People who have lost a leg above the knee need an artificial leg that holds them on stairs and slopes, swings freely when they walk, and catches them when they stumble. The product is a microprocessor knee leg, complete from the joint under the wearer's socket to the foot. It reads the step and changes its resistance by itself. It must stay safe if the battery runs out in mid-step. The wearer also wants to kneel, and to turn the lower leg by hand to sit cross-legged or put on a shoe. The wearer changes the battery without tools. The leg is worn every day under trousers, in rain and sweat, in a shoe with a heel of about 15 mm. It is a premium product: safety and mass come before cost.

| Need | Target or limit |
|---|---|
| Volume | 1,500 a year |
| Wearer | up to 125 kg |
| Strength | ISO 10328 for that wearer |
| Mass, complete | 2,270 g at most |
| Knee bend | at least 110° |
| Resistance to bending under load, 0 to 50° | at least 110 N m |
| Power lost at any moment | knee resists within 20 ms |
| Twist, lower leg locked | 35 N m |
| Push to release the turn | 20 N at most |
| Supply | 3.7 V, 24 h with 5,000 steps |
| Knee axis above floor, barefoot | 540 ± 5 mm |
| Top dome's crest to knee axis | 60 mm at most |
| Knee region, straight | 85 mm wide, 95 mm deep at most |
| Foot, to fit the shoe | 270 mm long, 95 mm wide at most |
| Water | brief immersion to 0.5 m |
| Socket connection | standard male pyramid: flats at 14°, 16 mm across the top, 9 mm high, dome radius 25 mm, gripped by four M8 set screws, 7° of tilt |

**Design reasoning**

**What the knee has to resist**

A wearer of 125 kg weighs 1,226 N. At toe-off that force stands on the ball of the foot, well ahead of the ankle, and bends the ankle by about 130 N m. At the knee it presses the joint straight. On a stair the load line passes behind the knee, and I need 110 N m against bending up to 50°. With no current the knee must still hold.

That last line settles the main choice. A motor would need 1.1 N m even behind a 100:1 reducer, and would draw current to hold unless the gearing locked itself, which would spoil the free swing. A fluid that stiffens under current goes soft when the cell is empty. A hydraulic damper that is closed at rest resists by itself, and the processor only has to open it. The wearer moves the knee; the electronics move one small valve.

**A short crank behind the axis**

The damper hangs from a rotor that turns between the frame's cheeks, and stands on two pins 157 mm below the knee axis. A crank of 35 mm would ease the force, but it needs a longer stroke and damper, and the valve block would then stand about 98 mm behind the kneecap's front. The limit is 95. A crank of 12 mm leaves an arm of about 9 mm at 50°, so 110 N m would take 12.4 kN and some 330 bar. I choose 19.4 mm. The stroke is 21.4 mm.

The arm is 19.1 mm with the knee straight and 14.3 mm at 50°. The bore is 26 mm and the rod 12 mm. A valve under the piston keeps the rod's side at three eighths of the main pressure, which leaves about 374 mm² carrying. A relief ball on a 1.2 mm seat under 27 N opens at 240 bar, or 9 kN on the rod. At 50° that is 9 kN × 14.3 mm = 129 N m. The price comes later: 104 N m at 60°, 43 at 80°, and nothing past 92°, where the crank passes dead centre. The controller opens the bypass while the knee straightens from there.

The cylinder's 4 mm wall sees about 95 MPa at 250 bar. Each knee bush takes half of 9 kN on 12 × 6 mm, or 62 MPa, and the pair stand about 50 mm apart. Each lower pin carries 4.5 kN some 2.9 mm from its root, which gives about 260 MPa in an 8 mm journal of hardened steel.

**Closed without current**

A motor-driven needle would stay where it was when the supply failed, perhaps open. I use a spool that a spring shuts and a solenoid holds open. Its bore joins both ends, so oil pressure can't hold it. The spring gives 0.8 N at least, and spool and armature weigh about 2 g, so 1 mm takes roughly 2 ms in free motion. With oil drag and the coil's decay I expect 10 ms.

Beside the spool sits a hand-set needle that meters the yield under load. A second adjuster at the foot of the rod sets how fast the knee straightens. Both take a 4 mm key from behind. A rubber bladder parts the oil from charged air and makes room for the 2.4 ml that the rod displaces.

**Stops, and the knee's structure**

Straight, the rotor's nose lands on one polyurethane pad, 43 × 5.5 × 4 mm, and on no metal. About 4.5 kN at toe-off should press it in by 0.75 mm. At 125° two rubber pads take the blow, and 1.5° later two lands in the frame take the load.

The frame is 7075, milled from the block. At 1,500 a year a forging die would still leave most of the cutting to do. The pockets open to the back and have generous corner radii, and the bores are cut while the block is square. Rotor, cylinder, gland, piston and the damper's two ends are 7075 too, milled or turned, and black anodised. The spool, its liner and the extension needle are hardened stainless steel, ground. Sleeve, kneecap and battery cap are moulded; gaskets are die-cut.

A load cell joins the frame to the lower pyramid, with strain gauges in front and behind. All the load passes through it, because the dome's skirt stands 0.5 mm off the frame.

**Turning the leg to sit**

The turning joint sits above the knee and adds only 29 mm, so the top crest is 50 mm above the axis. A bronze ring carries the weight, and a hardened M16 keeper holds the halves together. A pin in a hole would rattle at every step, so the lock is a dog tapered 2° a side, which its spring wedges home. At 4° the flanks would push it back wherever friction fell under 0.07; 2° needs only 0.035, but may grip harder. For the same wear the dog also moves twice as far as at 4°, so the bolt guide leaves it 0.6 mm. At 35 N m it carries about 2.7 kN on 4.7 mm², or some 570 MPa, so dog, top and base are hardened 420. The spring gives 8 N at rest and 15 N pressed. The button points 18° forward, clear of the keys for the socket's screws.

**Pyramids, tube and foot**

The three pyramids below the rotator are titanium Ti-6Al-4V, which saves about 138 g against steel. If a neck, 11.5 mm square, carried the ankle's 130 N m alone, it would see some 510 MPa, against a yield of about 830. At the proof load of ISO 10328, about 1.8 times as high, that would be some 940 MPa and past yield, so there the dome's seat must carry a good part. How much has to be worked out, with fatigue at the neck's 0.8 mm root, and then tested. The set screws' tips mark titanium deeper; whether the flats outlast repeated setting is open too. If either fails, these pyramids must be steel, and the 138 g saved elsewhere. Rotator and receivers are stainless 420 at 48 HRC, for the lock and for the rings that the screws spread, and there I pay in mass. The 7075 tube, 30 × 2 mm, sees about 113 MPa at 130 N m. It is 190 mm long here and is sawn to the wearer. It is bonded below and clamped above, so that its turn can be set.

The foot has a rigid ankle and two leaf springs. With the reaction about 90 mm ahead of the ankle block, the keel's 46 × 5 mm section sees 1,226 × 90 / 192, or some 575 MPa. Carbon laminate would save about 300 g and bend further, but needs moulds and lay-up. I take 42CrMo4 plate, cut, rolled and hardened to 48 HRC. The forefoot should give only about 6 mm, which is stiff. A pressed rubber shell gives the foot its shape, and the leg leans back 5° barefoot to stand upright in the heeled shoe.

**Electronics and leads**

The board sits in a gasketed room in the kneecap, with the cell in front under a cap that hooks in below and latches on top. A cut corner lets the cell in one way only. An on-axis magnetic sensor reads the angle. Leads of 1.4 mm pass split seals in the frame. The solenoid's lead has a slack loop for the damper's swing, and the gauges' lead is tacked into a front corner that the damper never reaches.

**Putting it together**

The damper comes first: its relief valve is set on a test pump, then it is closed and filled under vacuum. It is pinned to the rotor, and the two go into the frame together. Axle, sensor, caps and lower pins follow, then load cell, sleeve, rotator, electronics, tube and foot. The damper pin and lower pins have puller threads, so the damper can come out for service.

**Check against the brief**

- Mass: missed. I estimate about 2,445 g against 2,270. The steel leaves are the first place to save. Carbon leaves must come in, at the price of moulds, and leave 2,145 g, so that 125 g are free for what the changes below add. The receivers stay steel, for their rings' sake.
- Bend: met, 125°. Resistance: met by calculation, 129 N m at 50° and more when straighter.
- Power loss: 10 ms expected, to be tested, while the crank has an arm. Missed past 92°, where the damper can't resist bending; without current, straightening from there is also slow. The crank pin must start higher round the axis and the bend must stop sooner, though not under 110°, so that dead centre lies well beyond the stop, as the arm fades before it; the longer damper, and room for the pin under the top pyramid's plate with the crest still within 60 mm, have to be worked out.
- Twist: to be tested. The dog's flanks bear 35 N m, but only friction above 0.035 (the tangent of 2°) keeps them from pushing the dog back. Release: 15 N from the spring; the taper's grip is to be tested, and if it takes more than the 5 N left, the taper must be wider.
- Supply: about 17 mA on average takes 408 of 710 mAh in 24 h; to be tested.
- Knee axis: met, 538 mm. Top crest: met, 50 mm.
- Knee region: met, about 75 mm wide over the button and 86 mm deep.
- Foot: met, 268 × 89 mm. Pyramid: met, flats at 14°, 16 mm across the top, 9 mm high, dome radius 25 mm. Tilt: met, at 7° the top's edge stands 11.8 mm off the axis, and a socket receiver with a pocket like the leg's own gives it 12.2 mm.
- Immersion: to be tested.
- Rain and sweat: missed. Frame, load cell and the hand-set needle's bezel are bare 7075, which pits, and must be anodised. The blackened leaves rust; carbon ones won't. The tube clamp's bolt and the shim ring at the rod's foot rust too, and must be coated.
- Kneeling: the bend allows it, but whether the kneecap's 1.8 mm wall bears the wearer has to be worked out. Battery without tools: met, a finger lifts the cap's latch.
- Stumble and free swing: not shown. How soon the controller sees a stumble, and how much the open bypass drags, must be settled before release.
- Volume: the processes suit 1,500 a year; not costed.
- ISO 10328 at 125 kg: to be tested. I would look first at the receivers' rings, which four set screws spread, then at the pyramids' titanium necks and the roots of the frame's ledge. Sitting back on the heels brings the frame near yield beside the lead slots. The wall there must be thicker, at some cost in mass; by how much has to be worked out together with the new bend stop, which shifts the load.

**Open points**

The model that follows has none of these changes yet:

- Crank and bend stop, slot wall: they hold up release, as the wearer could fall.
- Leaves: they hold it up for mass and rust.
- Anodising of frame, load cell and bezel, coating of bolt and shim ring: they hold it up for sweat.

design.py (build123d, millimetres) builds the pieces and their assembly, and ends with product, the parts list, where each made piece names the folder of its shop programs. Its other words: bodies: what moves as one, the first standing still; joins: how the copies of a body hold; joints: a tree, each at 0 in the pose drawn; stops: copies that meet at the end of a range; loops: pins that close a linkage; followers: pushed along until they touch; springs: their two ends; cables: drawn only; order: each copy with the way it comes from, and how far; show: about six seconds of the product at work; stands: false if it is held, hung or bolted down; mounted: what a wall, door or bench holds; carries: the load of its use; yearly: how many are made in a year; spec: the ratings, loads, sizes and flows of such a product; turn: leaves its place by turning; drives: what moves each axis; tools: tool points with their payload. Part 1 of 4:

FILE: design.py
"""Above-knee prosthetic leg with a microprocessor knee: sitting rotator, hydraulic knee, tube and leaf-spring foot."""
import math
from bisect import bisect
from functools import cache
from itertools import accumulate

from build123d import *


# ---- The leg. Heights are along the shin, from the knee axis; +x is backward.
LEAN = 5  # the shell is made for a shoe with a heel, so the bare leg leans back
ANKLE_Z, SHIN = 100, 440  # the shin's axis passes x = 0 at this height, this far under the knee axis
FLEXION = 125
KNEE_TOP, BUILD_HEIGHT = 21, 235  # crest of the upper dome; from there to the crest of the lower one
KNEE_BOTTOM = KNEE_TOP - BUILD_HEIGHT
FOOT_CREST = -426
PITCH = {2: 0.4, 2.5: 0.45, 3: 0.5, 4: 0.7, 5: 0.8, 6: 1, 8: 1.25, 10: 1.5}  # ISO coarse threads
CLEAR = {2.5: 2.9, 3: 3.4, 5: 5.5, 6: 6.6, 10: 11}  # their clearance holes
DRILL_POINT, JIG_POINT = 140, 118  # carbide drills on the machines, steel drills in the jigs

# ---- Modular prosthetic pyramid and receiver (four M8 set screws, 30 mm tube), from the dome's crest
DOME, CREST_D = 25, 20
PYRAMID_TOP, PYRAMID_HIGH, PYRAMID_SLOPE, PYRAMID_ROOT = 16, 9, 14, 0.8
PYRAMID_FOOT = PYRAMID_TOP - 2 * PYRAMID_HIGH * math.tan(math.radians(PYRAMID_SLOPE))
RECEIVER_BORE, RECEIVER_MOUTH, RECEIVER_D, RECEIVER_LIP = 24, -3.5, 38, 33.5
RECEIVER_EDGE, RECEIVER_BLEND = 2, 3  # a tube fitting's head is rounded, and blends into its sleeve
TILT_ROOM, TILT_ROOM_R, TILT_ROOM_TOP = 24.4, 8, 8.6  # a square pocket lets the pyramid tilt 7 degrees any way; its corners leave the ring that the set screws spread
ADAPTER_HRC = 48  # tempered at 250 C, under the range that makes 420 brittle and lets it rust
GRUB_D, GRUB_LONG, GRUB_AT = 8, 12, 5.5  # the set screws bear on the flats at this height
TUBE_D, TUBE_WALL, TUBE_SEAT = 30, 2, 11

# ---- Frame. Rows: height, half width, front, back, fullness behind and in front
FRAME_ROWS = [(-194, 23.5, -23.5, 23.5, 2, 2), (-165, 23.5, -23.5, 23.5, 2, 2), (-150, 23.7, -23.7, 24, 2.05, 2.05), (-132, 25, -24.3, 26, 2.3, 2.15),
              (-110, 27.5, -25.6, 30, 2.6, 2.3), (-85, 31.3, -27.3, 34, 2.8, 2.4), (-62, 33, -28.2, 36, 3, 2.4), (-45, 33, -29, 36, 3, 2.4),
              (-20, 32.6, -33, 36, 3, 3), (2, 32.5, -39, 36, 3, 3.5), (20, 32.5, -40, 36, 3, 3.5)]
TROUGH_ROWS = [(-152, 11.5, -12.5, 4.6), (-139, 19.6, -19.6, 4.2), (-126, 21.3, -20.6, 4.2), (-110, 23.8, -22, 4.1), (-85, 27.3, -23.8, 4), (-62, 28.4, -25, 3.9),
               (-47, 27, -25.8, 3.9), (-34, 22, -20, 4.2), (-22, 20, -15, 4.6)]  # the damper's room: height, half width, floor, fullness
TROUGH_MOUTH = 30
FRAME_TOP, FRAME_BOTTOM = 15.5, FRAME_ROWS[0][0]
FRAME_BACK = [(14, FRAME_TOP, 6), (14.5, -35, 120), (19.5, -64, 60), (9, -128, 30), (21, -149, 20), (30, -156)]  # rear edge of the cheeks: x, z, radius
FACE_X, FACE_HALF = -24.5, 25.5  # the flat under the kneecap
FACE_CHIN = [(FACE_X, -47, 8), (-36, -59.5)]
KNEECAP_EDGE = [(-23, 20), (-21, 3, 10), (-9.5, -13, 17), (-15.5, -35, 30), (-36, -59.5)]
CHEEK, WALL_X, POCKET_R = 22.5, -21, 5.5  # inner faces of cheeks and front wall
POCKET_END = -42
LEDGE_X, LEDGE_TOP, LEDGE_LOW, LEDGE_RELIEF, LEDGE_ROOT, CORNER_R = -15, 0, -5, 1.8, 0.5, 3.2  # the ledge carries the extension pad
LEDGE_TAPER = (7, 14)  # its underside rises between these, toward each cheek
LAND_Y, LAND_LOW = 16, -20  # two lands under it grow out of the cheeks, and stop the rotor's ears in flexion, after two pads between them
POCKET_ROOT = 1  # ledge and lands run into the cheeks and the front wall with this radius
FORK_HALF, FORK_FLOOR, FORK_TOP, FORK_END = 12.5, -14, -135, -168  # room for the damper's end block
WINDOW_TOP, WINDOW_HALF, WINDOW_END, WINDOW_END_R, WINDOW_R = -75, 15.5, -153, 7.5, 5
RELIEF_HALF, RELIEF_TOP, RELIEF_END = 13, -37, -51  # the damper's head swings through here in deep flexion
POST_D, POST_X, POST_SCREW = 5.5, -28.5, 2.5
POSTS = [(y, z) for y in (-11.5, 11.5) for z in (6.5, -24.5)]
LEAD_SLOTS, LEAD_SLOT, LEAD_Z, TAIL_SLOT_Z = [(-17.5, -25), (17.5, -25)], (9, 4), -27.5, -24.8  # the plugs pass these, and split seals then close them
LAMPS, LAMP_D = [(-7, -22.5), (7, -22.5)], 2  # they shine backward, on both sides of the damper's neck
AXLE_D, AXLE_HALF, AXLE_END, AXLE_BORE, AXLE_SLOT = 12, 29.5, 28.4, 6, (1.2, 1)  # the axle turns with the rotor, in a bush in each cheek
AXLE_FLAT, AXLE_FLAT_WIDE, AXLE_GRUB, AXLE_GRUB_Y, AXLE_GRUB_TURN = 5.3, 5, 4, -10, 35  # its set screw points up and forward
MAGNET_D, MAGNET_THICK, MAGNET_Y, CUP_D, CUP_LONG = 4, 3, 26.4, 7, 5  # a brass cup holds the magnet in the axle's far end
SENSOR_D, SENSOR_HIGH, SENSOR_FLANGE, TAIL_WIDE, TAIL_THICK, TAIL_FLOOR = 6.4, 2.3, 0.8, 3, 0.3, 28.9  # the angle sensor faces it, under the cap
TAIL_LONG, TAIL_TURN = 35, 10  # its flat lead runs down a groove under the sleeve, and comes in beyond the 27.4 that the rotor sweeps
CAP_THICK, CAP_R, CAP_EAR, CAP_SPAN, CAP_TURN, CAP_SCREW = 3, 8, 3.8, 10, 50, 2.5  # two-screw caps over the axle
PIVOT_Z, PIVOT_SHANK, PIVOT_D, PIVOT_SEAT, PIVOT_HEAD, PIVOT_TIP, PIVOT_PULLER, PIVOT_TAP = -157, 12, 8, 22, 0.6, 6.8, 4, 4.5  # both pins are pressed into one reamed bore
PIVOT_CAP_D, PIVOT_CAP, PIVOT_PEG_D, PIVOT_PEG, PIVOT_ROOT, PIVOT_PRESS = 13, 1.2, 6, 2.5, 0.3, 0.04
PIVOT_RIB_HALF, PIVOT_RIB_LOW, PIVOT_RIB_PLAY = 3.5, -171.5, 0.3  # a rib in the load cell's socket bears the mouth of each pin's seat
PIVOT_SCREW, PIVOT_SCREW_LONG, PIVOT_SCREW_Y, PIVOT_SCREW_TURN, PIVOT_SCREW_TAP = 3, 8, 17.5, 30, 13.5  # under the sleeve, a set screw slants down from the front into each pin
PIVOT_DOG, PIVOT_GROOVE_D, PIVOT_GROOVE = (2, 1.5), 10.6, 2.2  # its dog stands in a groove, so that the pin can't work out
PIVOT_SHOULDER = FORK_HALF - 0.1  # the pins' shoulders keep the end block off the frame
SOCKET_D, SOCKET_TOP, SOCKET_SEAT, SKIRT_BORE = 36, -165, -182, 42  # the load cell's socket
CELL_SCREW, CELL_SCREW_X, CELL_SCREW_Z, CELL_SCREW_SEAT = 2.5, 7.5, -169, 19.5
CELL_DOWEL_D, CELL_DOWEL_LONG, CELL_DOWEL_X, CELL_DOWEL_Z = 5, 10, 13.3, -177.5  # two dowels under the sleeve take the leg's twist

# ---- Sleeve
SLEEVE_GAP, SLEEVE_WALL, SLEEVE_TOP = 0.03, 2, 17
SLEEVE_FRONT = [(-27, 22), (-27, 2, 3), (-15, -2.5, 18), (-5, -22, 24), (-20.5, -55, 27), (4.5, -90, 15), (-6, -104, 11), (-20, -103, 10), (-25, -100.5, 2), (-45, -100.5)]
SLEEVE_BACK = [(15.5, 22), (16, -35, 120), (21, -64, 60), (10.5, -127, 30), (23, -149, 20), (45, -160)]
SLEEVE_HEM = [(-45, -186), (-24.5, -186, 1), (-13, -149, 15), (13, -149, 15), (24, -183, 1), (45, -183)]
BACK_SLOT_HALF, KEY_SLOT_HALF, KEY_SLOT_END = 14.5, 8, -175  # for the key of the extension adjuster
SLEEVE_SCREW, SLEEVE_SEAT, SLEEVE_SEAT_D = 2.5, 33.5, 5.2

# ---- Kneecap. Rows: height, half width, front
KNEECAP_ROWS = [(-62, 29, -31.5), (-54, 29, -32.3), (-45, 29, -34), (-39, 29, -37.3), (-34, 29, -42), (-27, 29, -45.2), (-17, 29, -47.4), (-6, 29, -48.2), (6, 29, -47.2), (20, 29, -44.6)]
KNEECAP_MID, KNEECAP_FULL, KNEECAP_TOP, WALL, SEAM, DRAFT = -8, 3, 16.5, 1.8, 0.2, 1.5
LID_X, LID_GAP, GASKET, GASKET_SQUEEZED, GASKET_WIDE = -38, 0.1, 1.5, 1, 3  # closed-cell foam in a recess; the land round it takes the kneeling wearer
LID_GRIP = [(-7, 0.7), (-9.5, 0.7), (-12, 0.65), (-14.5, 0.55), (-17, 0.45), (-19.5, 0.3)]  # thumb grooves: height, depth
LID_DIMPLE_Z, LID_DIMPLE_D = 2, 3.5
TAB_END, TAB_LOW, TAB_HIGH, TAB_WALL, TAB_PLAY, TAB_LEAN = -29, -1, 11, 1.2, 0.2, 12  # the cap's two tabs fork over studs, and keep it from sliding
TAB_INSIDE = [(-40, 19.5), (-35, 23), (-28, 25.5)]  # x and y
STUD_X, STUD_Z, STUD_D, STUD_Y, STUD_TIP = -32, 3.5, 3, 26.6, 27.1
HOOK, HOOK_HALF, HOOK_WINDOW = [(-38, -34.4), (-35, -34.5), (-33.4, -36.6), (-33.4, -37.3), (-34.7, -37.3), (-35.2, -36.2), (-38, -36.1)], 6, (-36.3, -33.4)  # at the cap's lower edge
LID_LOW, LID_SWING = -37.5, 25  # the cap swings open about that edge
TONGUE_ROOT, TONGUE_END, TONGUE_HALF, TONGUE_THICK, TONGUE_LIP = -43, -22.5, 6, 1.2, 1.5  # a fingertip lifts its lip off the catch with 4 N
CATCH_HALF, CATCH_LONG, CATCH_HIGH = 2.5, 2.5, 0.8  # a square catch with a ramp before it, on the kneecap's top
RIB, RIB_Y, CELL_PAD, CELL_PAD_SQUEEZED, CELL_PAD_Z = 1.2, 7, (18, 30, 3), 2, -12  # three ribs in the cap keep the cell on its contacts, through a foam pad: wide, high, thick
BATTERY, BATTERY_X, BATTERY_Z, BATTERY_R, BATTERY_KEY = (6, 31, 40), -33, -9, 2, 4  # the cell: thick, wide, high; its back and its middle; its cut corner lets it in one way only
BOX_HALF, BOX_LOW, BOX_HIGH, BOX_WALL, BOX_R = 20.5, -31.5, 11.5, 1.6, 3  # inside of the sealed room for the board
BOARD, BOARD_Z = (33, 41, 1), -10  # wide, high, thick
CONTACTS, CONTACTS_Z, PLUG_Y, PLUG_Z, TAIL_PLUG_Z, LEAD_D = (8.4, 3), -17, 15, -17, -3, 1.4

# ---- Rotor and upper pyramid
ROTOR_HALF, ROTOR_TOP, ROTOR_HUB, ROTOR_EAR = 21.4, 10, 11.5, 8
ROTOR_NOSE, ROTOR_FRONT, ROTOR_BACK = -20.5, -13.5, 21
NOSE_ROOT, NOSE_CORNER = 1, 1.5  # the nose leans back and has its corners cut, so that it meets no metal as it sinks into its pad
ROTOR_SLOT_HALF, ROTOR_SLOT_X, ROTOR_SLOT_R, LEAD_IN = 6.2, 10.2, 4.5, 0.5
PAD_LONG, PAD_WIDE, PAD_THICK, PAD_R = 43, 5.5, 4, 2.5  # the nose lands on polyurethane of 95 Shore alone, 6 kN/mm: the shin's 1.1 J press it in by 0.6, toe-off by 0.75, 125 N m by 1.2
BUMP_LONG, BUMP_WIDE, BUMP_THICK, STOP_GAP = 8, 5.5, 3, 0.5  # the two pads for full flexion
PLATE_LONG, PLATE_R, PLATE_THICK, PLATE_BORE, PLATE_PILOT_D, PLATE_PILOT = 39.6, 7, 3, 5, 14, 1.3
PLATE_SCREWS, PLATE_SCREW, PLATE_SEAT_D = [(x, y) for x in (-10, 10) for y in (-16, 16)], 5, 10
PIN_D, PIN_GRUB, PIN_GRUB_Y, PIN_NECK = 8, 4, 14, 7
PIN_PULLER, PIN_TAP = 4, 6  # the thread in the pin's near end takes a puller

# ---- Load cell and lower dome
CELL_TOP, CELL_BORE, CELL_FLANGE_D, CELL_FLANGE, CELL_WAIST, CELL_FLOOR, CELL_BOTTOM = -165.7, 28, 40, 2.5, 34, -198.5, -203.5
CELL_WINDOW, CELL_WINDOW_Z, CELL_FLAT = (14, 7), -189.5, 16.3
CELL_BOLTS, CELL_BOLT = [(x, y) for x in (-6.3, 6.3) for y in (-6.3, 6.3)], 5
GAUGE = (0.3, 5, 6)
MOUNT_D, MOUNT_GAP, MOUNT_BORE, MOUNT_SKIRT = 47, 0.5, 39, 44

# ---- Damper, from its upper pin
DAMPER_LONG, DAMPER_TILT = 159, 7
CRANK = (DAMPER_LONG * math.sin(math.radians(DAMPER_TILT)), PIVOT_Z + DAMPER_LONG * math.cos(math.radians(DAMPER_TILT)))
STROKE = DAMPER_LONG + PIVOT_Z + math.hypot(*CRANK)
EYE_R, EYE_HALF, EYE_NECK, EYE_BUSH, BUSH_WALL = 8.5, 5.6, 11, 12, 1  # the bush stands out on both sides, and keeps the eye off the rotor
DAMPER_D, EYE_CAP_TOP, HEAD_TOP, CYLINDER_END = 34, -27, -36, -117
# It holds 17 ml of shock absorber oil, ISO VG 10, viscosity index over 300: drawn in under vacuum through the gallery, rod out, then 1.5 ml more by a syringe, before ball and set screw go in
AIR_BORE, AIR_ROOF, AIR_NECK_BORE, AIR_NECK_TOP, AIR_SPIGOT_D, AIR_SPIGOT, AIR_MOUTH_D, AIR_MOUTH = 16, -29.5, 6, -11, 21.6, 2.5, 19.6, -35
AIR_Z, AIR_THREAD, AIR_SEAT, AIR_PORT_D, AIR_CAP_D, AIR_CAP_HEAD = -31.8, 5, 13.5, 6.5, 8, 2.5
HEAD_SCREWS, HEAD_SCREW_R, HEAD_SCREW, HEAD_SCREW_SEAT = 6, 14.2, 2.5, -29
TANK_D, TANK_FLOOR, BEAD_D, BEAD, BEAD_SEAT_D, BEAD_SEAT = 24, -51, 25.4, 2, 24.8, 2.2  # the bladder's bead lies on a step, squeezed round the eye cap's spigot
BLADDER_D, BLADDER_WALL, BLADDER_LOW, BLADDER_FOLD, BLADDER_FLOOR = 23.2, 0.8, -47.5, 4, -44  # as filled: the floor rolls up by the 2.4 ml that the rod displaces, and down by a reserve of 1.5 ml; 4.9 ml of air
BLOCK_X, BLOCK_HALF, BLOCK_TOP, BLOCK_LOW, BLOCK_R = 23.5, 15, -46, -66.5, 3
VALVE_Z, VALVE_Y, OUTLET_X, PORT_D, BYPASS_X, BYPASS_D = -58.5, 6.75, 4.5, 2, -6.8, 2.5  # the stance outlet and the bypass outlet rise to the reservoir
BORE_D, BORE_TOP, ROOF_RECESS_D, ROOF_RECESS = 26, -67, 6, 1.6  # the recess takes the head of the shims' screw
LINER_D, LINER_FRONT, LINER_BACK, LINER_RING, LINER_WAIST, LINER_INLET, LINER_PORT_D = 8, -4.5, 6, 2.9, 6.4, 2.2, 1.5
SPOOL_D, SPOOL_PLAY, SPOOL_LAP, SPOOL_TRAVEL = 4, 0.012, 0.4, 1  # it laps the ports by 0.4, and opens 2.6 mm2
SPOOL_TAIL_D, SPOOL_TAIL, SPOOL_BORE, SPOOL_MOUTH_D, SPOOL_MOUTH = 2.5, 10, 1.2, 2, 4  # the bore keeps both its ends at one pressure, so that its spring shuts it under any load
COIL_D, COIL_BACK, ARMATURE_D, ARMATURE_BACK, COIL_SPRING_END, COIL_THREAD, COIL_RING = 13, 20, 6, 13, 19, 14, (9.4, 12.2)
ARMATURE_FLUTE = 1.6  # two flutes let the oil by
COIL_LEAD_X, COIL_SLOT, COIL_SLOT_Y, COIL_NIB = 12.5, 2.5, VALVE_Y + COIL_D / 2 - 0.5, (5, 2.3, 1.5)  # the lead leaves by a nib, which slides in along an open slot and clocks the solenoid (long, wide, high)
REED_THICK, REED_WIDE, REED_HUB, REED_PAD, REED_ROOT, REED_SWEEP, REED_LIFT = 0.15, 2.4, 9, 4.2, 0.6, 70, 0.8  # a curved arm lies on each outlet; under 1 bar lifts it to its stop, at 400 MPa
REED_BEND, REED_TAB_X, REED_TAB, REED_TAB_HOLE_D = 1.2, -6.2, (1.6, 3), 2.5
SAFETY_X, SAFETY_Y, SAFETY_THREAD, SAFETY_TAP, SAFETY_FLOOR, SAFETY_SEAT_D = -6.5, 5.2, 5, 6, -64, 1.2  # the relief valve: 27 N on its ball, so it opens at 240 bar, which is 9 kN on the rod
SAFETY_SCREW_LOW, SAFETY_SCREW_LONG, SAFETY_KEY = -55, 3, 2.5  # its hollow screw is set on a test pump
STANCE_THREAD, STANCE_PITCH, STANCE_BORE, STANCE_SEAT, STANCE_THREAD_END, STANCE_BACK, STANCE_LONG = 8, 0.75, 6, 2.8, 11.8, 18.5, 5
RAMP, RAMP_R, STANCE_RAMP, MOUTH_RAMP = 20, 1, 1, 1  # ISO 3601-2 lead-ins for O-rings: angle, radius into the sealing face, length in the stance bore, and in the bores of extension needle and cam
STANCE_TIP_D, STANCE_TIP, STANCE_SAW_D, STANCE_SLOT, STANCE_SLOT_DEEP = 1.98, 1.7, 10, 0.4, 0.2  # a slot that runs out is a short orifice, which heat hardly alters: 0.03 mm2 as set, 60 degrees a second under 40 N m
BEZEL_D, BEZEL_THICK, BEZEL_THREAD, BEZEL_SPIGOT, BEZEL_TAP, BEZEL_KEY, BEZEL_TICKS = 12, 1.2, 10, 4.2, 4.6, 5, 10
TICK_LONG, TICK_WIDE, TICK_DEEP, PLUG_BACK, PLUG_PINS, SEAT_SLOT, SEAT_SLOT_DEEP = 1.5, 1, 0.3, 24.5, 3.5, (13, 1.5), 1.1
BRIM_D, BRIM_LOW = 21, REED_LIFT  # the refill seat's brim stops the reed's arms, and keeps the bladder off them
KEY, KEY_DEEP = 4, 3.5  # both adjusters take a 4 mm hexagon key
SEAT_THREAD, SEAT_PITCH, SEAT_LONG, SEAT_HEAD, REFILL_BORE, REFILL_END, REFILL_PORT, BALL_D = 6, 0.75, 4, 1.8, 4, -63.5, 2.5, 3
GALLERY_GRUB = 4
GLAND_TOP, GLAND_THREAD, GLAND_LAND, GLAND_LAND_D, GLAND_FLANGE_D, GLAND_FLANGE, GLAND_BOSS_D, GLAND_END, GLAND_FLATS = -107, 28, -113, 29, 32, 1.5, 21, -127, 19
SEAL_D, SEAL_HIGH, SEAL_GROOVE, RETAINER_D, RETAINER_THICK, RETAINER_SEAT, RETAINER_BORE, GUIDE_LONG, WIPER_D = 18, 4.5, 5, 20, 1.2, -112.7, 14, 6, 16
SEAL_WEB, SEAL_WEB_BORE = 0.8, 12.3  # a web backs the rod seal, and keeps its thrust off the guide bush
ROD_D, ROD_THREAD, ROD_BOTTOM, ROD_FOOT, ROD_CLIP, ROD_COLLAR_D, ROD_COLLAR, ROD_TOP = 12, 10, 3, 9, 50, 16, 55.3, 64.5
ROD_BORE, ROD_SEAT, ROD_ORIFICE, ROD_INLET, ROD_INLET_D, ROD_VENT_D = 5.5, 62.5, 2.5, 60, 1.6, 0.8
FOOT_RAMP_DEEP, CLIP_RAMP_DEEP = 0.2, 0.15  # the swing valve's O-ring climbs one lead-in at the rod's foot, and one out of the circlip's groove
ROD_RING = (10, 16, 1)  # DIN 988, hardened: it spreads the rod's lower shoulder on the end block
PISTON_LOW, PISTON_TOP, PISTON_D, PISTON_ROOF, PISTON_ROOM_D, PISTON_ROOM, PISTON_INLET = 59, 70, 25.7, 67.5, 13.6, 1.5, (3, 1.5)
PISTON_PORT_R, PISTON_PORT_D, PISTON_PORTS, PISTON_PORT_END = 8.9, 1.5, 8, 60.3
KIDNEY_R, KIDNEY_WIDE, KIDNEY_DEEP = 9.5, 1.5, 2.5  # each pair of ports ends in a kidney; the four give the oil 52 mm2 of the swing valve to push on
GLIDE_Z, GLIDE_ROOT, GLIDE_WIDE, GLIDE_BORE, WEAR_Z, WEAR_ROOT, WEAR_WIDE = 66, 21.1, 2.2, 24, 61.5, 23, 2.5  # ISO 7425-1 groove for the PTFE ring on its O-ring; ISO 10766 groove for the guide band
SHIM_D, SHIM_THICK, SHIM_SCREW, SHIM_PORT_R, SHIM_PORT_D, SHIM_PORTS = 15, 0.1, 2.5, 6, 1.5, 12  # two shims lift at about 2 bar
SWING_LOW, SWING_D, SWING_BODY_D, SWING_POCKET = 51.6, 23, 19, 54.5  # the progressive valve: oil shuts it against a pocket that is vented down the rod; it keeps the rod's side at three eighths of the stance pressure
SWING_SQUEEZE, SWING_ROOT = 0.13, 0.4  # its O-rings slide with 6 N. Its shoulder would land on the gland 2.5 beyond the straight knee, and the circlip on the seal's retainer no sooner
END_HALF, END_THICK, END_TOP, END_LOW, END_SHOULDER, END_WAIST, END_BUSH = 12.3, 15, ROD_FOOT - ROD_RING[2], -9.5, 6.2, 7, 6
CAM_Z, CAM_D, CAM_LOBE_D, CAM_THROW, CAM_LOBE_HALF, CAM_TAIL_D, CAM_BACK, CAM_CLIP_D = -3.5, 8, 7, 0.4, 2.8, 5, 9.5, 4
BUMPER_D, BUMPER_THICK = 18, 1.5

# ---- Rotator, from the crest of the dome that it sits on
ROTATOR_CREST, ROTATOR_D, ROTATOR_SKIRT, ROTATOR_BULGE, ROTATOR_BRIM_D = 29, 46, 12, 15.5, 43
ROTATOR_BASE_D, ROTATOR_LIP, ROTATOR_SHOULDER = 40.5, 37, 10.5
JOURNAL_D, JOURNAL_TOP, JOURNAL_BORE, JOURNAL_FLOOR, ROTATOR_CEILING = 30, 17.4, 24.6, 15, 17.6
RING_D, RING_FLANGE_D, RING_TOP = 33, 41.5, 14.8
KEEPER_D, KEEPER_FLANGE_D, KEEPER_LOW, KEEPER_FACE, KEEPER_TOP, KEEPER_WASHER = 16, 23.6, 10.1, 12.4, 22.8, 0.5  # its flange and the ring's take the tilting moment
KEEPER_COLLAR_D, KEEPER_COLLAR, KEEPER_ROOT, KEEPER_BLEND = 19, 13.8, 0.8, 2  # the flange grows from a collar with a ground root: 430 MPa at toe-off
KEEPER_KEY, KEEPER_KEY_DEEP, KEEPER_SCREW, KEEPER_FLOAT = 10, 4, 8, 0.03  # it is screwed home, backed off 10 degrees for this float, and jammed by its set screw
BOLT_Z, BOLT_STEM, BOLT_NECK, BOLT_TRAVEL, BOLT_SLOT = 19.2, 4, 3, 3.5, (0.8, 1)
LOCK_TURN = 18  # the lock faces the far side, and this much forward, clear of the keys of the socket's set screws
DOG_IN, DOG_OUT, DOG_HALF, DOG_TAPER, DOG_TOP, DOG_R = 12, 15, 3.9, 2, 22, 1  # the spring wedges the dog in the top and in a notch in the base's rim, without play
GUIDE_THREAD, GUIDE_IN, GUIDE_SEAT, GUIDE_WELL, GUIDE_OUT, GUIDE_D, GUIDE_WELL_D, GUIDE_FLATS = 8, 15.6, 20, 23, 29, 10.5, 7, 9  # it ends 0.6 beyond the dog, which moves out as its flanks wear
BUTTON_D, BUTTON_LONG, BUTTON_SKIRT = 14, 8, 4.8  # it takes 8 to 15 N
BUTTON_RINGS, BUTTON_RING_WIDE, BUTTON_RING_DEEP = (0.5, 3.5), 1, 0.5  # two grooves round it

# ---- Tube clamp, band and receiver, from the crest of the dome that each sits on
CLAMP_D, CLAMP_END, SLIT, SLIT_LOW, SLIT_END_D = 33, 45, 1.5, 21, 3  # its skirt runs on under the band, so that the tube enters 34; it is slit behind, where toe-off does not pry
BAND_D, BAND_BORE, BAND_HIGH, BAND_EAR_X, BAND_EAR_HALF, BAND_EAR_R, BAND_SLIT = 37, 32, 16, 24, 8.5, 1.5, 2
PINCH_BOLT, PINCH_X, PINCH_SEAT_D = 5, 19.5, 9  # at 7 N m it presses the skirt on the tube with 27 MPa, against 19 of prying; its head is on the far side
SOCKET_TUBE_D, SOCKET_TUBE_END = 32.5, 41

# ---- Foot, on the floor. Rows: x, inner side, outer side, sole, top, fullness above and below, widest at
FOOT_ROWS = [(-186, -28, 4, 16, 25, (2.5, 2.5), 20), (-166, -37, 26, 8, 28, (2.4, 2.8), 17), (-142, -43, 39, 2, 31, (2.3, 3.2), 14), (-118, -46, 43, 0, 35.5, (2.2, 3.3), 13),
             (-90, -44, 42, 1, 46, (2.2, 3.3), 14), (-62, -41, 38, 3, 67, (2.2, 3.3), 16), (-40, -40, 36, 4, 88, (2.5, 3.3), 17), (-12, -39, 34, 2, 110, (3.1, 3.5), 17),
             (22, -39, 33, 0, 117, (3.5, 3.8), 17), (44, -37, 30, 0, 114, (3.4, 3.8), 17), (60, -31, 23, 0, 102, (3.1, 3.6), 17), (68, -22, 14, 3, 82, (2.7, 3), 18),
             (71, -15, 7, 8, 60, (2.4, 2.5), 20), (72, -9, 1, 14, 42, (2.2, 2), 23)]
TOES = [(-196, -20, 20.5, 10.5), (-193, -4, 19, 8.5), (-186, 9, 17.5, 8), (-176, 20.5, 16, 7.5), (-162, 31, 14.5, 7)]  # tip x, y, height of the middle, radius
TOE_LONG = 52
SHELL_WALL, SHELL_RIM, RIM_R, OPENING_X, OPENING_Y, OPENING = 2.2, 80, 2.5, 9, -1, (93, 55)
SOLE_PADS, SOLE_PAD_HALF = [(-138, -114, 4.8), (38, 80, 6.4)], 22  # the leaves stand on these: from, to, height
TOE_POCKET, HEEL_POCKET, HEEL_LOCK = (-149, -154.7, 15.3), (58, 63.6, 12.5), [(58, 16), (76, 34)]  # the leaves' ends: mouth, end and roof; the ramp that the heel snaps over
SOCK_WALL, SOCK_GAP, SOCK_FOLDS = 0.8, 0.05, 7
SOCK_CUFF = [(68, 9, 91, 53, 0, 0), (76, 9, 91.4, 53.6, 0.01, 0), (83, 10, 90, 54.5, 0.05, 40), (90, 12, 84, 56, 0.09, 90), (97, 13, 77, 56, 0.11, 150), (104, 13, 68, 54, 0.1, 210),
             (111, 11, 57, 51, 0.07, 270)]  # height, x, length, width, folds' depth and turn
SOCK_MOUTH = [(-50, 78), (-12, 78, 10), (22, 109, 12), (60, 104), (60, 130), (-50, 130)]
FOOT_DOME_D, FOOT_DOME_LOW, FOOT_BOSS_D, FOOT_BOSS_LOW, FOOT_BOLT = 42, -11, 15, -22, 10
ANKLE_D, ANKLE_WALL, ANKLE_HIGH, ANKLE_SLANT = 42, 6, 50.5, 9
DOWEL_D, DOWEL_DEEP, DOWEL_OUT = 3, 5.5, 2.5
KEEL_THICK, KEEL_WIDE, KEEL_TAIL, KEEL_SPLIT, LEAF_CORNER = 5, 46, 31, 20, 5  # 600 MPa at toe-off, 1100 at the proof load of ISO 10328
KEEL_PATH = [61, (-43, 40), 43.2, (53, 45), 14.8]  # straights, and bends as angle and inner radius; the whole ankle block stands on the first
HEEL_THICK, HEEL_WIDE, HEEL_SPLIT = 4, 32, 8  # 540 MPa at heel strike
HEEL_PATH = [28, (-62, 45), 60.1, (32, 40), 11.4]
HEEL_BOLT, HEEL_BOLT_Y, HEEL_BOLT_AT = 6, 8.5, 30  # low on the keel's slope, where it is bent least
WEDGE_X, WEDGE_LONG = 11.5, 19  # a wedge of 80 Shore under the keel's tail, 250 N/mm, takes seven tenths of the heel leaf's moment

# ---- Bought units: flanged composite bush 12 x 14 x 7, circlip DIN 471 12 x 1
KNEE_BUSH_BORE = AXLE_D  # shaft diameter
KNEE_BUSH_OD = 14  # housing bore
KNEE_BUSH_L = 7  # length in all, flange included
KNEE_BUSH_FLANGE = 20  # flange diameter
KNEE_BUSH_WALL = 1.0  # wall and flange thickness
KNEE_BUSH_CH = 0.6  # length of the 20 degree lead-in outside
EXTERNAL_CIRCLIP_T = 1  # ring thickness
EXTERNAL_CIRCLIP_LUG = 3.3  # height of the lugs, across the ring
EXTERNAL_CIRCLIP_B = 1.8  # ring's width opposite the gap
EXTERNAL_CIRCLIP_HOLE = 1.7  # plier holes
EXTERNAL_CIRCLIP_WIDE = 3.4  # width of a lug, along the ring
EXTERNAL_CIRCLIP_GROOVE = 11.5  # groove diameter
EXTERNAL_CIRCLIP_GAP = 3.3  # gap between the lugs, fitted


# ---- Sketches and features that many pieces share
def sin(degrees):
    return math.sin(math.radians(degrees))


def cos(degrees):
    return math.cos(math.radians(degrees))


def tan(degrees):
    return math.tan(math.radians(degrees))


def outline(plane, *points):
    """A face through points (u, v). A third number rounds that corner, or chamfers it if negative; a fourth is the radius of the arc that leads there."""
    spots, edges, ends = [Vector(p[0], p[1]) for p in points], [], []
    for i, (p, here) in enumerate(zip(points, spots)):
        size = p[2] if len(p) > 2 else 0
        back, on = (spots[i - 1] - here).normalized(), (spots[(i + 1) % len(spots)] - here).normalized()
        half = back.get_angle(on) / 2
        reach = size / tan(half) if size > 0 else -size
        ends.append((here + back * reach, here + on * reach, here + (back + on).normalized() * (size / sin(half) - size) if size > 0 else None))
    for i, (p, (start, end, middle)) in enumerate(zip(points, ends)):
        last = ends[i - 1][1]
        if len(p) > 3:
            chord = start - last
            rise = math.copysign(abs(p[3]) - math.sqrt(p[3] ** 2 - chord.length ** 2 / 4), p[3])
            edges.append(Edge.make_three_point_arc(last, (last + start) / 2 + Vector(chord.Y, -chord.X).normalized() * rise, start))
        elif (start - last).length > 1e-6:
            edges.append(Edge.make_line(last, start))
        if (end - start).length > 1e-6:
            edges.append(Edge.make_line(start, end) if middle is None else Edge.make_three_point_arc(start, middle, end))
    return plane * Face(Wire(edges))


def turning(*points):
    """The half section of a piece turned about z, through points (diameter, z), with corners and arcs as for outline."""
    return outline(Plane.XZ, *[(p[0] / 2, *p[1:]) for p in points])


def side_view(y, *points):
    """An outline in x and z, at y."""
    return outline(Plane.XZ.offset(-y), *points)


def front_view(x, *points):
    """An outline in y and z, at x."""
    return outline(Plane.YZ.offset(x), *points)


def panel(x, half, low, high, r):
    """A rectangle with round corners in y and z, at x."""
    return front_view(x, (-half, low, r), (half, low, r), (half, high, r), (-half, high, r))


def groove(d, z, cord, face, squeeze=0.2):
    """Four points of a turning, z rising: the groove, in a face of that diameter, for an O-ring that seals on diameter d (a negative cord: on a shaft)."""
    root, half = d - 2 * (1 - squeeze) * cord, 0.7 * abs(cord)
    return [(face, z - half), (root, z - half), (root, z + half), (face, z + half)]


def ring_mouth(d, z):
    """Two points of a turning, z rising: the lead-in by which an O-ring enters a bore of diameter d at z."""
    return [(d + 2 * MOUTH_RAMP * tan(RAMP), z), (d, z + MOUTH_RAMP, RAMP_R)]


def hole(at, along, d, depth, point=0):
    """Cuts a hole from at, flat at its end or with a drill point of that angle beyond."""
    tip = d / 2 / tan(point / 2) if point else 0
    add(Solid.revolve(Plane(at, z_dir=along) * turning((0, 0), (d, 0), (d, depth), (0, depth + tip)), 360, Axis(at, along)), mode=Mode.SUBTRACT)


def tap_drill(d, pitch=None):
    return round(d - (pitch or PITCH[d]), 2)


def drill_depth(d, depth, pitch=None):
    return depth + 2 * (pitch or PITCH[d])


def tapped(at, along, d, depth, pitch=None):
    """Cuts a blind thread, with the core hole under it."""
    hole(at, along, d, depth)
    hole(at, along, tap_drill(d, pitch), drill_depth(d, depth, pitch), point=DRILL_POINT)


def key_socket(z, deep, across, plane=Plane.XY):
    """Cuts a hexagon socket down from z."""
    with BuildSketch(plane.offset(z)) as key:
        RegularPolygon(across / 2, 6, major_radius=False)
    extrude(key.sketch, amount=-deep, mode=Mode.SUBTRACT)


# ---- Smooth bodies through rows of sections
def section(x, y0, y1, z0, z1, n, mid):
    """The outline across X at x: y0 to y1 wide at height mid, z0 to z1 high. n (above, below): 2 is an ellipse, 3 full."""
    y, half, edges = (y0 + y1) / 2, (y1 - y0) / 2, []
    for high, power in zip((z1 - mid, z0 - mid), n):
        turns = [k * math.pi / 400 for k in range(401)]
        rise = [abs(math.sin(t)) ** (2 / power) if 0 < k < 400 else 0 for k, t in enumerate(turns)]
        fine = [Vector(x, y + half * math.copysign(abs(math.cos(t)) ** (2 / power), math.cos(t)), mid + high * r) for t, r in zip(turns, rise)]
        run = [0, *accumulate((b - a).length for a, b in zip(fine, fine[1:]))]
        spots = [(bisect(run, s := run[-1] * k / 12) - 1, s) for k in range(1, 12)]
        points = [fine[0], *(fine[i] + (fine[i + 1] - fine[i]) * ((s - run[i]) / (run[i + 1] - run[i])) for i, s in spots), fine[-1]]
        ways = [Vector(0, 0, way * high).normalized() * (run[-1] / 12) for way in (1, -1)]
        edges.append(Edge.make_spline(points, ways, parameters=list(range(13)), scale=False))
    return Wire(edges)


def even(rows, count):
    """Rows at even steps, on curves that pass through the given ones and never overshoot them."""
    flat = [(*r[:5], *r[5], r[6]) for r in rows]
    steps = [math.hypot(b[0] - a[0], max(abs(v - u) for u, v in zip(a[1:5], b[1:5]))) for a, b in zip(flat, flat[1:])]
    rates = [[(v - u) / h for u, v in zip(a, b)] for a, b, h in zip(flat, flat[1:], steps)]
    slopes = [rates[0], *([2 * p * q / (p + q) if p * q > 0 else 0 for p, q in zip(a, b)] for a, b in zip(rates, rates[1:])), rates[-1]]
    out = []
    for i in range(count):
        s, k = i * sum(steps) / (count - 1), 0
        while k < len(steps) - 1 and s > steps[k]:
            s, k = s - steps[k], k + 1
        t, h = s / steps[k], steps[k]
        r = [(1 + 2 * t) * (1 - t) ** 2 * a + t * (1 - t) ** 2 * h * p + t * t * (3 - 2 * t) * b + t * t * (t - 1) * h * q for a, b, p, q in zip(flat[k], flat[k + 1], slopes[k], slopes[k + 1])]
        out.append((*r[:5], (r[5], r[6]), r[7]))
    return out


def inset(rows, wall):
    """The rows of the surface that lies wall further in."""
    near = [(rows[max(k - 1, 0)], rows[min(k + 1, len(rows) - 1)]) for k in range(len(rows))]
    return [(r[0], *(r[i] + wall * math.hypot(1, (b[i] - a[i]) / (b[0] - a[0])) * (1 if i % 2 else -1) for i in range(1, 5)), *r[5:]) for r, (a, b) in zip(rows, near)]


def body(rows, at=Plane.XY):
    """A smooth solid along X of that plane, through rows (x, y0, y1, z0, z1, n, mid)."""
    return Solid.make_loft([at * section(*r) for r in rows])


UPRIGHT = Plane((0, 0, 0), x_dir=(0, 0, 1), z_dir=(1, 0, 0))  # rows run up the shin, and their z is backward
FAR = 60  # clear of the knee on every side


@cache
def shin_body(wall=0):
    return body(inset(even([(z, -half, half, front, back, (nb, nf), 0) for z, half, front, back, nb, nf in FRAME_ROWS], 16), wall), UPRIGHT)


@cache
def trough_body():
    return body(even([(z, -half, half, floor, TROUGH_MOUTH + 20, (2, n), TROUGH_MOUTH) for z, half, floor, n in TROUGH_ROWS], 18), UPRIGHT)


def kneecap_rows(wall=0):
    return inset(even([(z, -half, half, front, KNEECAP_MID + 20, (2, KNEECAP_FULL), KNEECAP_MID) for z, half, front in KNEECAP_ROWS], 20), wall)


@cache
def kneecap_body(wall=0):
    return body(kneecap_rows(wall), UPRIGHT)


def kneecap_front(z):
    """Where the kneecap's crown lies at that height."""
    rows = kneecap_rows()
    a, b = rows[(k := bisect([r[0] for r in rows], z)) - 1], rows[k]
    return a[3] + (b[3] - a[3]) * (z - a[0]) / (b[0] - a[0])


@cache
def foot_body(wall=0):
    """The foot without its toes; with wall, the room inside."""
    rows = FOOT_ROWS
    if wall:
        heel = FOOT_ROWS[-1][0]
        rows = [*inset(rows[1:-3], wall), *((r[0] - wall * (0.9 + 0.1 * (r[0] == heel)), r[1] + wall * 0.4, r[2] - wall * 0.4, r[3] + wall * 0.6, r[4] - wall, *r[5:]) for r in rows[-3:])]
        rows[0] = (rows[0][0] + wall, *rows[0][1:])
    return body(even(rows, 30))


# ---- The pyramid and its receiver
def dome_z(d):
    """How far the dome lies under its crest at that diameter (negative)."""
    return math.sqrt(DOME ** 2 - d * d / 4) - math.sqrt(DOME ** 2 - CREST_D ** 2 / 4)


def dome_d(z):
    return 2 * math.sqrt(DOME ** 2 - (z + math.sqrt(DOME ** 2 - CREST_D ** 2 / 4)) ** 2)


def pyramid_stub(crest=0):
    """The last points of a turning: up the dome to its crest, and the round stub that the pyramid is cut from."""
    return [(CREST_D, crest, 0, DOME), (CREST_D, crest + PYRAMID_HIGH, -0.5), (0, crest + PYRAMID_HIGH)]


def pyramid_flats(crest=0, first=0):
    for turn in (first + 90 * k for k in range(4)):
        flat = side_view(-CREST_D, (PYRAMID_FOOT / 2, crest, PYRAMID_ROOT), (CREST_D, crest), (CREST_D, crest + PYRAMID_HIGH), (PYRAMID_TOP / 2, crest + PYRAMID_HIGH))
        extrude(flat.rotate(Axis.Z, turn), 2 * CREST_D, dir=Vector(0, 1, 0).rotate(Axis.Z, turn), mode=Mode.SUBTRACT)


def receiver_seat():
    """The first points of a turning: from the bore, along the seat for the dome, to the mouth."""
    return [(RECEIVER_BORE, dome_z(RECEIVER_BORE)), (dome_d(RECEIVER_MOUTH), RECEIVER_MOUTH, 0, -DOME)]


def grub_places(out=GRUB_LONG):
    """Planes square to the four set screws, that far out from the pyramid's flats."""
    way = Vector(cos(PYRAMID_SLOPE), 0, -sin(PYRAMID_SLOPE))
    tip = Vector(PYRAMID_FOOT / 2 + GRUB_AT * tan(PYRAMID_SLOPE), 0, GRUB_AT)
    return [Plane((tip + way * out).rotate(Axis.Z, turn), z_dir=way.rotate(Axis.Z, turn)) for turn in range(0, 360, 90)]


def tilt_room():
    half = TILT_ROOM / 2
    return outline(Plane.XY.offset(TILT_ROOM_TOP), *[(x * half, y * half, TILT_ROOM_R) for x, y in ((-1, -1), (1, -1), (1, 1), (-1, 1))])


def receiver_cuts():
    """The pocket that the pyramid tilts in, and the threads of the four set screws."""
    extrude(tilt_room(), TILT_ROOM_TOP - RECEIVER_MOUTH, dir=(0, 0, -1), mode=Mode.SUBTRACT)
    for place in grub_places(GRUB_LONG + 4):
        hole(place.origin, -place.z_dir, GRUB_D, GRUB_LONG + 2)


# ---- Frame and covers
def rotor_flank():
    """The way (from +x, toward +z) that the rotor's underside faces, between hub and ear."""
    return math.degrees(math.atan2(CRANK[1], CRANK[0]) - math.acos((ROTOR_HUB - ROTOR_EAR) / math.hypot(*CRANK)))


FLEXED = Vector(CRANK).rotate(Axis.Z, -FLEXION)  # the damper's pin at full flexion: x, z
EAR_FLAT, LAND_X, BUMP_Y = FLEXED.X - WALL_X - BUMP_THICK, WALL_X + BUMP_THICK - STOP_GAP, LAND_Y - POCKET_ROOT - 0.5 - BUMP_LONG / 2  # the ears' flats meet the pads then, and the lands 1.5 degrees later
CAP_SCREWS = [(k * CAP_SPAN * cos(CAP_TURN), k * CAP_SPAN * sin(CAP_TURN)) for k in (-1, 1)]
POST_TAP = 4.7
PIVOT_SCREW_WAY = Vector(-cos(PIVOT_SCREW_TURN), 0, sin(PIVOT_SCREW_TURN))
TAIL_END = (-TAIL_LONG * sin(TAIL_TURN), -TAIL_LONG * cos(TAIL_TURN))  # where the flat lead passes the cheek: x, z


def cap_outline(y, play=0):
    """The oval of an axle cap, at y."""
    r, ear = CAP_R + play, CAP_EAR + play
    a = math.degrees(math.acos((r - ear) / CAP_SPAN))
    half = [(r * cos(a), -r * sin(a), 0, r), (CAP_SPAN + ear * cos(a), -ear * sin(a)), (CAP_SPAN + ear * cos(a), ear * sin(a), 0, ear)]
    points = [*half, (r * cos(a), r * sin(a)), *[(-p[0], -p[1], *p[2:]) for p in half], (-r * cos(a), -r * sin(a))]
    return side_view(y, *points).rotate(Axis.Y, -CAP_TURN)


def window_outline(x, top=WINDOW_TOP, r=WINDOW_R):
    """The tapered window in the front of the shin, carried up to top."""
    half = WINDOW_END_R - 0.6 + (WINDOW_HALF - WINDOW_END_R + 0.6) * (top - WINDOW_END) / (WINDOW_TOP - WINDOW_END)
    return front_view(x, (-half, top, r), (0.6 - WINDOW_END_R, WINDOW_END, WINDOW_END_R), (WINDOW_END_R - 0.6, WINDOW_END, WINDOW_END_R), (half, top, r))


def frame_cutaway(y):
    """What is cut from the shin's body, seen from the side: behind the cheeks, over the top, and under the kneecap."""
    return side_view(y, (FACE_X, FRAME_TOP), *FRAME_BACK, (FAR, FRAME_BACK[-1][1]), (FAR, FAR), (-FAR, FAR), (-FAR, FACE_CHIN[-1][1]), *FACE_CHIN[::-1])


def wing_outline(y):
    return side_view(y, *KNEECAP_EDGE, (-FAR, KNEECAP_EDGE[-1][1]), (-FAR, KNEECAP_EDGE[0][1]))

@cache
def frame_outside():
    """The frame as its two sides leave it."""
    with BuildPart() as frame:
        add(shin_body())
        extrude(frame_cutaway(-FAR), 2 * FAR, dir=(0, 1, 0), mode=Mode.SUBTRACT)
        for side in (-1, 1):  # recesses for the kneecap's wings and the axle caps
            extrude(wing_outline(side * FACE_HALF), FAR, dir=(0, side, 0), mode=Mode.SUBTRACT)
            extrude(cap_outline(side * AXLE_HALF, 0.2), FAR, dir=(0, side, 0), mode=Mode.SUBTRACT)
        with Locations(*[Plane((FACE_X, y, z), z_dir=(-1, 0, 0)) for y, z in POSTS]):
            Cylinder(POST_D / 2, FACE_X - POST_X, align=(Align.CENTER, Align.CENTER, Align.MIN))
    return frame.part


def frame_pockets():
    """The pockets that are open to the back, as floor and root radius: behind the ledge, over it, under it, round the two lands, and for the end block."""
    high, r, (inner, outer) = LEDGE_LOW + LEDGE_RELIEF, POCKET_R - 0.3, LEDGE_TAPER
    under = [(CHEEK, POCKET_END, POCKET_R), (CHEEK, high, r), (outer, high, r), (inner, LEDGE_LOW, 2)]
    lands = [(CHEEK, POCKET_END, POCKET_R), (CHEEK, LAND_LOW, r), (LAND_Y, LAND_LOW, 1), (LAND_Y, LEDGE_LOW - 1, r)]
    return [(panel(LEDGE_X, CHEEK, POCKET_END, FAR, POCKET_R), POCKET_ROOT), (panel(WALL_X, CHEEK, LEDGE_TOP + LEDGE_ROOT + 0.1, FAR, POCKET_R), 0),
            *[(front_view(x, *half, *[(-p[0], *p[1:]) for p in half[::-1]]), POCKET_ROOT) for x, half in ((LAND_X, under), (WALL_X, lands))],
            (panel(FORK_FLOOR, FORK_HALF, FORK_END, FORK_TOP, POCKET_R), 0)]


def pad_seat():
    """The ledge's top, flat from cheek to cheek."""
    return outline(Plane.XY.offset(LEDGE_TOP), *[(x, y, CORNER_R) for x, y in ((WALL_X, -CHEEK), (LEDGE_X + 5, -CHEEK), (LEDGE_X + 5, CHEEK), (WALL_X, CHEEK))])


def pivot_ribs(z, play=0):
    """The socket's outline round the ribs under the pivot pins; with play, the outline that the load cell's rim keeps within."""
    with BuildSketch(Plane.XY.offset(z)) as plan:
        Circle(SOCKET_D / 2)
        with Locations(*[(0, side * (FORK_HALF + SOCKET_D / 2)) for side in (-1, 1)]):
            Rectangle(2 * (PIVOT_RIB_HALF + play), SOCKET_D + 2 * play, mode=Mode.SUBTRACT)
        fillet(plan.vertices().filter_by(lambda v: abs(v.Y) > FORK_HALF + 1), CORNER_R + play)
    return plan.sketch


@cache
def frame_hollow():
    """The frame with its pockets and windows, before the holes."""
    with BuildPart() as seat:
        extrude(pad_seat(), FAR, dir=(0, 0, 1))
        fillet(seat.edges().group_by(Axis.Z)[0], LEDGE_ROOT)
    with BuildPart() as frame:
        add(frame_outside())
        add(trough_body(), mode=Mode.SUBTRACT)
        for floor, root in frame_pockets():
            with BuildPart(mode=Mode.SUBTRACT) as pocket:
                extrude(floor, FAR, dir=(1, 0, 0))
                if root:
                    fillet(pocket.edges().group_by(Axis.X)[0], root)
        add(seat.part, mode=Mode.SUBTRACT)
        extrude(window_outline(-5), FAR, dir=(-1, 0, 0), mode=Mode.SUBTRACT)
        extrude(panel(-5, RELIEF_HALF, RELIEF_END, RELIEF_TOP, POCKET_R), FAR, dir=(-1, 0, 0), mode=Mode.SUBTRACT)
    return frame.part


@cache
def make_frame():
    with BuildPart() as frame:
        add(frame_hollow())
        revolve(turning((0, FRAME_BOTTOM), (SKIRT_BORE, FRAME_BOTTOM), (SKIRT_BORE, SOCKET_SEAT), (SOCKET_D, SOCKET_SEAT, -0.5), (SOCKET_D, PIVOT_RIB_LOW), (0, PIVOT_RIB_LOW)), Axis.Z, mode=Mode.SUBTRACT)
        extrude(pivot_ribs(PIVOT_RIB_LOW), SOCKET_TOP - PIVOT_RIB_LOW, mode=Mode.SUBTRACT)
        hole((0, -FAR, 0), (0, 1, 0), KNEE_BUSH_OD, 2 * FAR)
        hole((0, -FAR, PIVOT_Z), (0, 1, 0), PIVOT_SHANK, 2 * FAR)
        hole((-FAR, 0, CELL_DOWEL_Z), (1, 0, 0), CELL_DOWEL_D, 2 * FAR)
        with BuildSketch(Plane.XZ.offset(-TAIL_FLOOR)):
            SlotCenterPoint(Vector(TAIL_END) / 2, TAIL_END, TAIL_WIDE)
        extrude(amount=-FAR, mode=Mode.SUBTRACT)
        hole((TAIL_END[0], 0, TAIL_END[1]), (0, 1, 0), TAIL_WIDE, FAR)
        for side in (-1, 1):
            out = (0, side, 0)
            for x, z in CAP_SCREWS:
                hole((x, 0, z), out, CAP_SCREW, FAR)  # tapped through
            hole((0, side * PIVOT_SEAT, PIVOT_Z), out, PIVOT_CAP_D + 0.4, FAR)
            pin = Vector(0, side * PIVOT_SCREW_Y, PIVOT_Z)
            hole(pin, PIVOT_SCREW_WAY, PIVOT_SCREW, FAR)  # tapped
            hole(pin + PIVOT_SCREW_WAY * PIVOT_SCREW_TAP, PIVOT_SCREW_WAY, CLEAR[PIVOT_SCREW], FAR)
            for x in (-CELL_SCREW_X, CELL_SCREW_X):
                hole((x, 0, CELL_SCREW_Z), out, CLEAR[CELL_SCREW], FAR)
                hole((x, side * CELL_SCREW_SEAT, CELL_SCREW_Z), out, 2 * CELL_SCREW, FAR)
        for y, z in POSTS:
            tapped((POST_X, y, z), (1, 0, 0), POST_SCREW, POST_TAP)
        for y, z in LAMPS:
            hole((FACE_X, y, z), (1, 0, 0), LAMP_D, WALL_X - FACE_X + 0.5)
        with BuildSketch(Plane.YZ.offset(FACE_X)):
            with Locations(*LEAD_SLOTS):
                SlotOverall(*LEAD_SLOT, rotation=90)
        extrude(amount=WALL_X - FACE_X + 0.5, mode=Mode.SUBTRACT)
    return frame.part


def sleeve_windows(less=0):
    """What is open in the sleeve, seen from the side: round the kneecap, over the top, down the back, and under the hem."""
    upper = side_view(-FAR, *SLEEVE_FRONT[:0:-1], (SLEEVE_FRONT[0][0], SLEEVE_TOP, 2), (SLEEVE_BACK[0][0], SLEEVE_TOP, 4), *SLEEVE_BACK[1:], (FAR, SLEEVE_BACK[-1][1]), (FAR, FAR), (SLEEVE_FRONT[-1][0], FAR))
    lower = side_view(-FAR, *SLEEVE_HEM, (SLEEVE_HEM[-1][0], KNEE_BOTTOM), (SLEEVE_HEM[0][0], KNEE_BOTTOM))
    return [Solid.extrude(Face(face.outer_wire().offset_2d(-less)) if less else face, (0, 2 * FAR, 0)) for face in (upper, lower)]


def sleeve_slots(top=WINDOW_TOP):
    """The slots in front and behind, which are open upward."""
    return [Solid.extrude(window_outline(-5, top, 0), (-FAR, 0, 0)),
            Solid.extrude(front_view(5, (-BACK_SLOT_HALF, top), (-BACK_SLOT_HALF, FORK_TOP), (1 - KEY_SLOT_HALF, KEY_SLOT_END, KEY_SLOT_HALF - 1), (KEY_SLOT_HALF - 1, KEY_SLOT_END, KEY_SLOT_HALF - 1), (BACK_SLOT_HALF, FORK_TOP), (BACK_SLOT_HALF, top)), (FAR, 0, 0))]


@cache
def sleeve_outside(full=0):
    """The sleeve's outer shape, that much full all round."""
    with BuildPart() as sleeve:
        add(shin_body(-SLEEVE_WALL - full))
        add(sleeve_windows(full), mode=Mode.SUBTRACT)
        for side in (-1, 1):
            hole((0, 0, 0), (0, side, 0), CLEAR[SLEEVE_SCREW], FAR)
            hole((0, side * SLEEVE_SEAT, 0), (0, side, 0), SLEEVE_SEAT_D, FAR)
    return sleeve.part


@cache
def make_sleeve():
    with BuildPart() as sleeve:
        add(sleeve_outside())
        add(shin_body(-SLEEVE_GAP), mode=Mode.SUBTRACT)
        add(sleeve_slots(), mode=Mode.SUBTRACT)
    return sleeve.part


HOUSING_FRONT, HOUSING_BACK = LID_X + GASKET_SQUEEZED, FACE_X - GASKET_SQUEEZED
WELL = (BATTERY[1] / 2 + 0.3, BATTERY_Z - BATTERY[2] / 2 - 0.3, BATTERY_Z + BATTERY[2] / 2 + 0.3, BATTERY_R)  # half width, low, high, corner
BOARD_X = POST_X - BOARD[2]  # its front
HOUSING_SEAT = BATTERY_X + 2.5
PAD_X = BATTERY_X - BATTERY[0] - CELL_PAD_SQUEEZED  # where the ribs end


def grown(shape, by):
    half, low, high, r = shape
    return half + by, low - by, high + by, r + by


def kneecap_top(x, under=0):
    """The kneecap's top falls toward the front, by its draft."""
    return KNEECAP_TOP - under + (x - FACE_X) * tan(DRAFT)


def kneecap_room(wall, front):
    """The kneecap's body, wall inside its skin and under its top, behind the plane x = front."""
    return kneecap_body(wall) & Solid.extrude(side_view(-FAR, (front, -FAR - 10), (0, -FAR - 10), (0, kneecap_top(0, wall)), (front, kneecap_top(front, wall))), (0, 2 * FAR, 0))


def behind_kneecap(gap=SEAM):
    return Solid.extrude(side_view(-FAR, *[(p[0] - gap, *p[1:]) for p in KNEECAP_EDGE], (KNEECAP_EDGE[-1][0] - gap, -FAR - 20), (FAR, -FAR - 20), (FAR, KNEECAP_EDGE[0][1])), (0, 2 * FAR, 0))


def frame_face():
    """Where the frame's flat comes into the kneecap."""
    with BuildPart() as room:
        extrude(panel(HOUSING_BACK, FACE_HALF + 0.3, BOX_LOW - BOX_WALL - 1, FAR, 0), FAR, dir=(1, 0, 0), taper=-DRAFT / 2)
    return room.part


def tab_room(side, play=0):
    """The place of one tab, from the cap's rim back; its upper edge leans, so that it swings out."""
    front, long = TAB_INSIDE[0][0], TAB_END - LID_X
    edge = side_view(0, (front, TAB_LOW - play), (TAB_END + play, TAB_LOW - play + long * tan(DRAFT), 2), (TAB_END + play, TAB_HIGH + play - (TAB_END - front) * tan(TAB_LEAN), 2), (front, TAB_HIGH + play))
    plan = outline(Plane.XY.offset(-FAR), *[(x, side * (y - play)) for x, y in TAB_INSIDE], (TAB_INSIDE[-1][0], side * FAR), (front, side * FAR))
    return Solid.extrude(edge, (0, side * FAR, 0)) & Solid.extrude(plan, (0, 0, 2 * FAR))


def tab_fork():
    r, flare = STUD_D / 2 + TAB_PLAY, (TAB_END + 1 - STUD_X) * tan(TAB_LEAN)
    return Solid.extrude(side_view(-FAR, (STUD_X - r, STUD_Z - r, r - 0.1), (STUD_X, STUD_Z - r), (TAB_END + 1, STUD_Z - r - flare), (TAB_END + 1, STUD_Z + r + flare), (STUD_X, STUD_Z + r), (STUD_X - r, STUD_Z + r, r - 0.1)), (0, 2 * FAR, 0))


def keyed(plane, half, low, high, r):
    """The cell's outline, or its well's."""
    return outline(plane, (-half, low, r), (half, low, r), (half, high, -BATTERY_KEY), (-half, high, r))


def stud(side):
    return Solid.revolve(Plane((STUD_X, 0, STUD_Z), z_dir=(0, side, 0)) * turning((0, BOX_HALF + 1), (STUD_D, BOX_HALF + 1), (STUD_D, STUD_Y), (STUD_D - 1, STUD_TIP), (0, STUD_TIP)), 360, Axis((STUD_X, 0, STUD_Z), (0, 1, 0)))
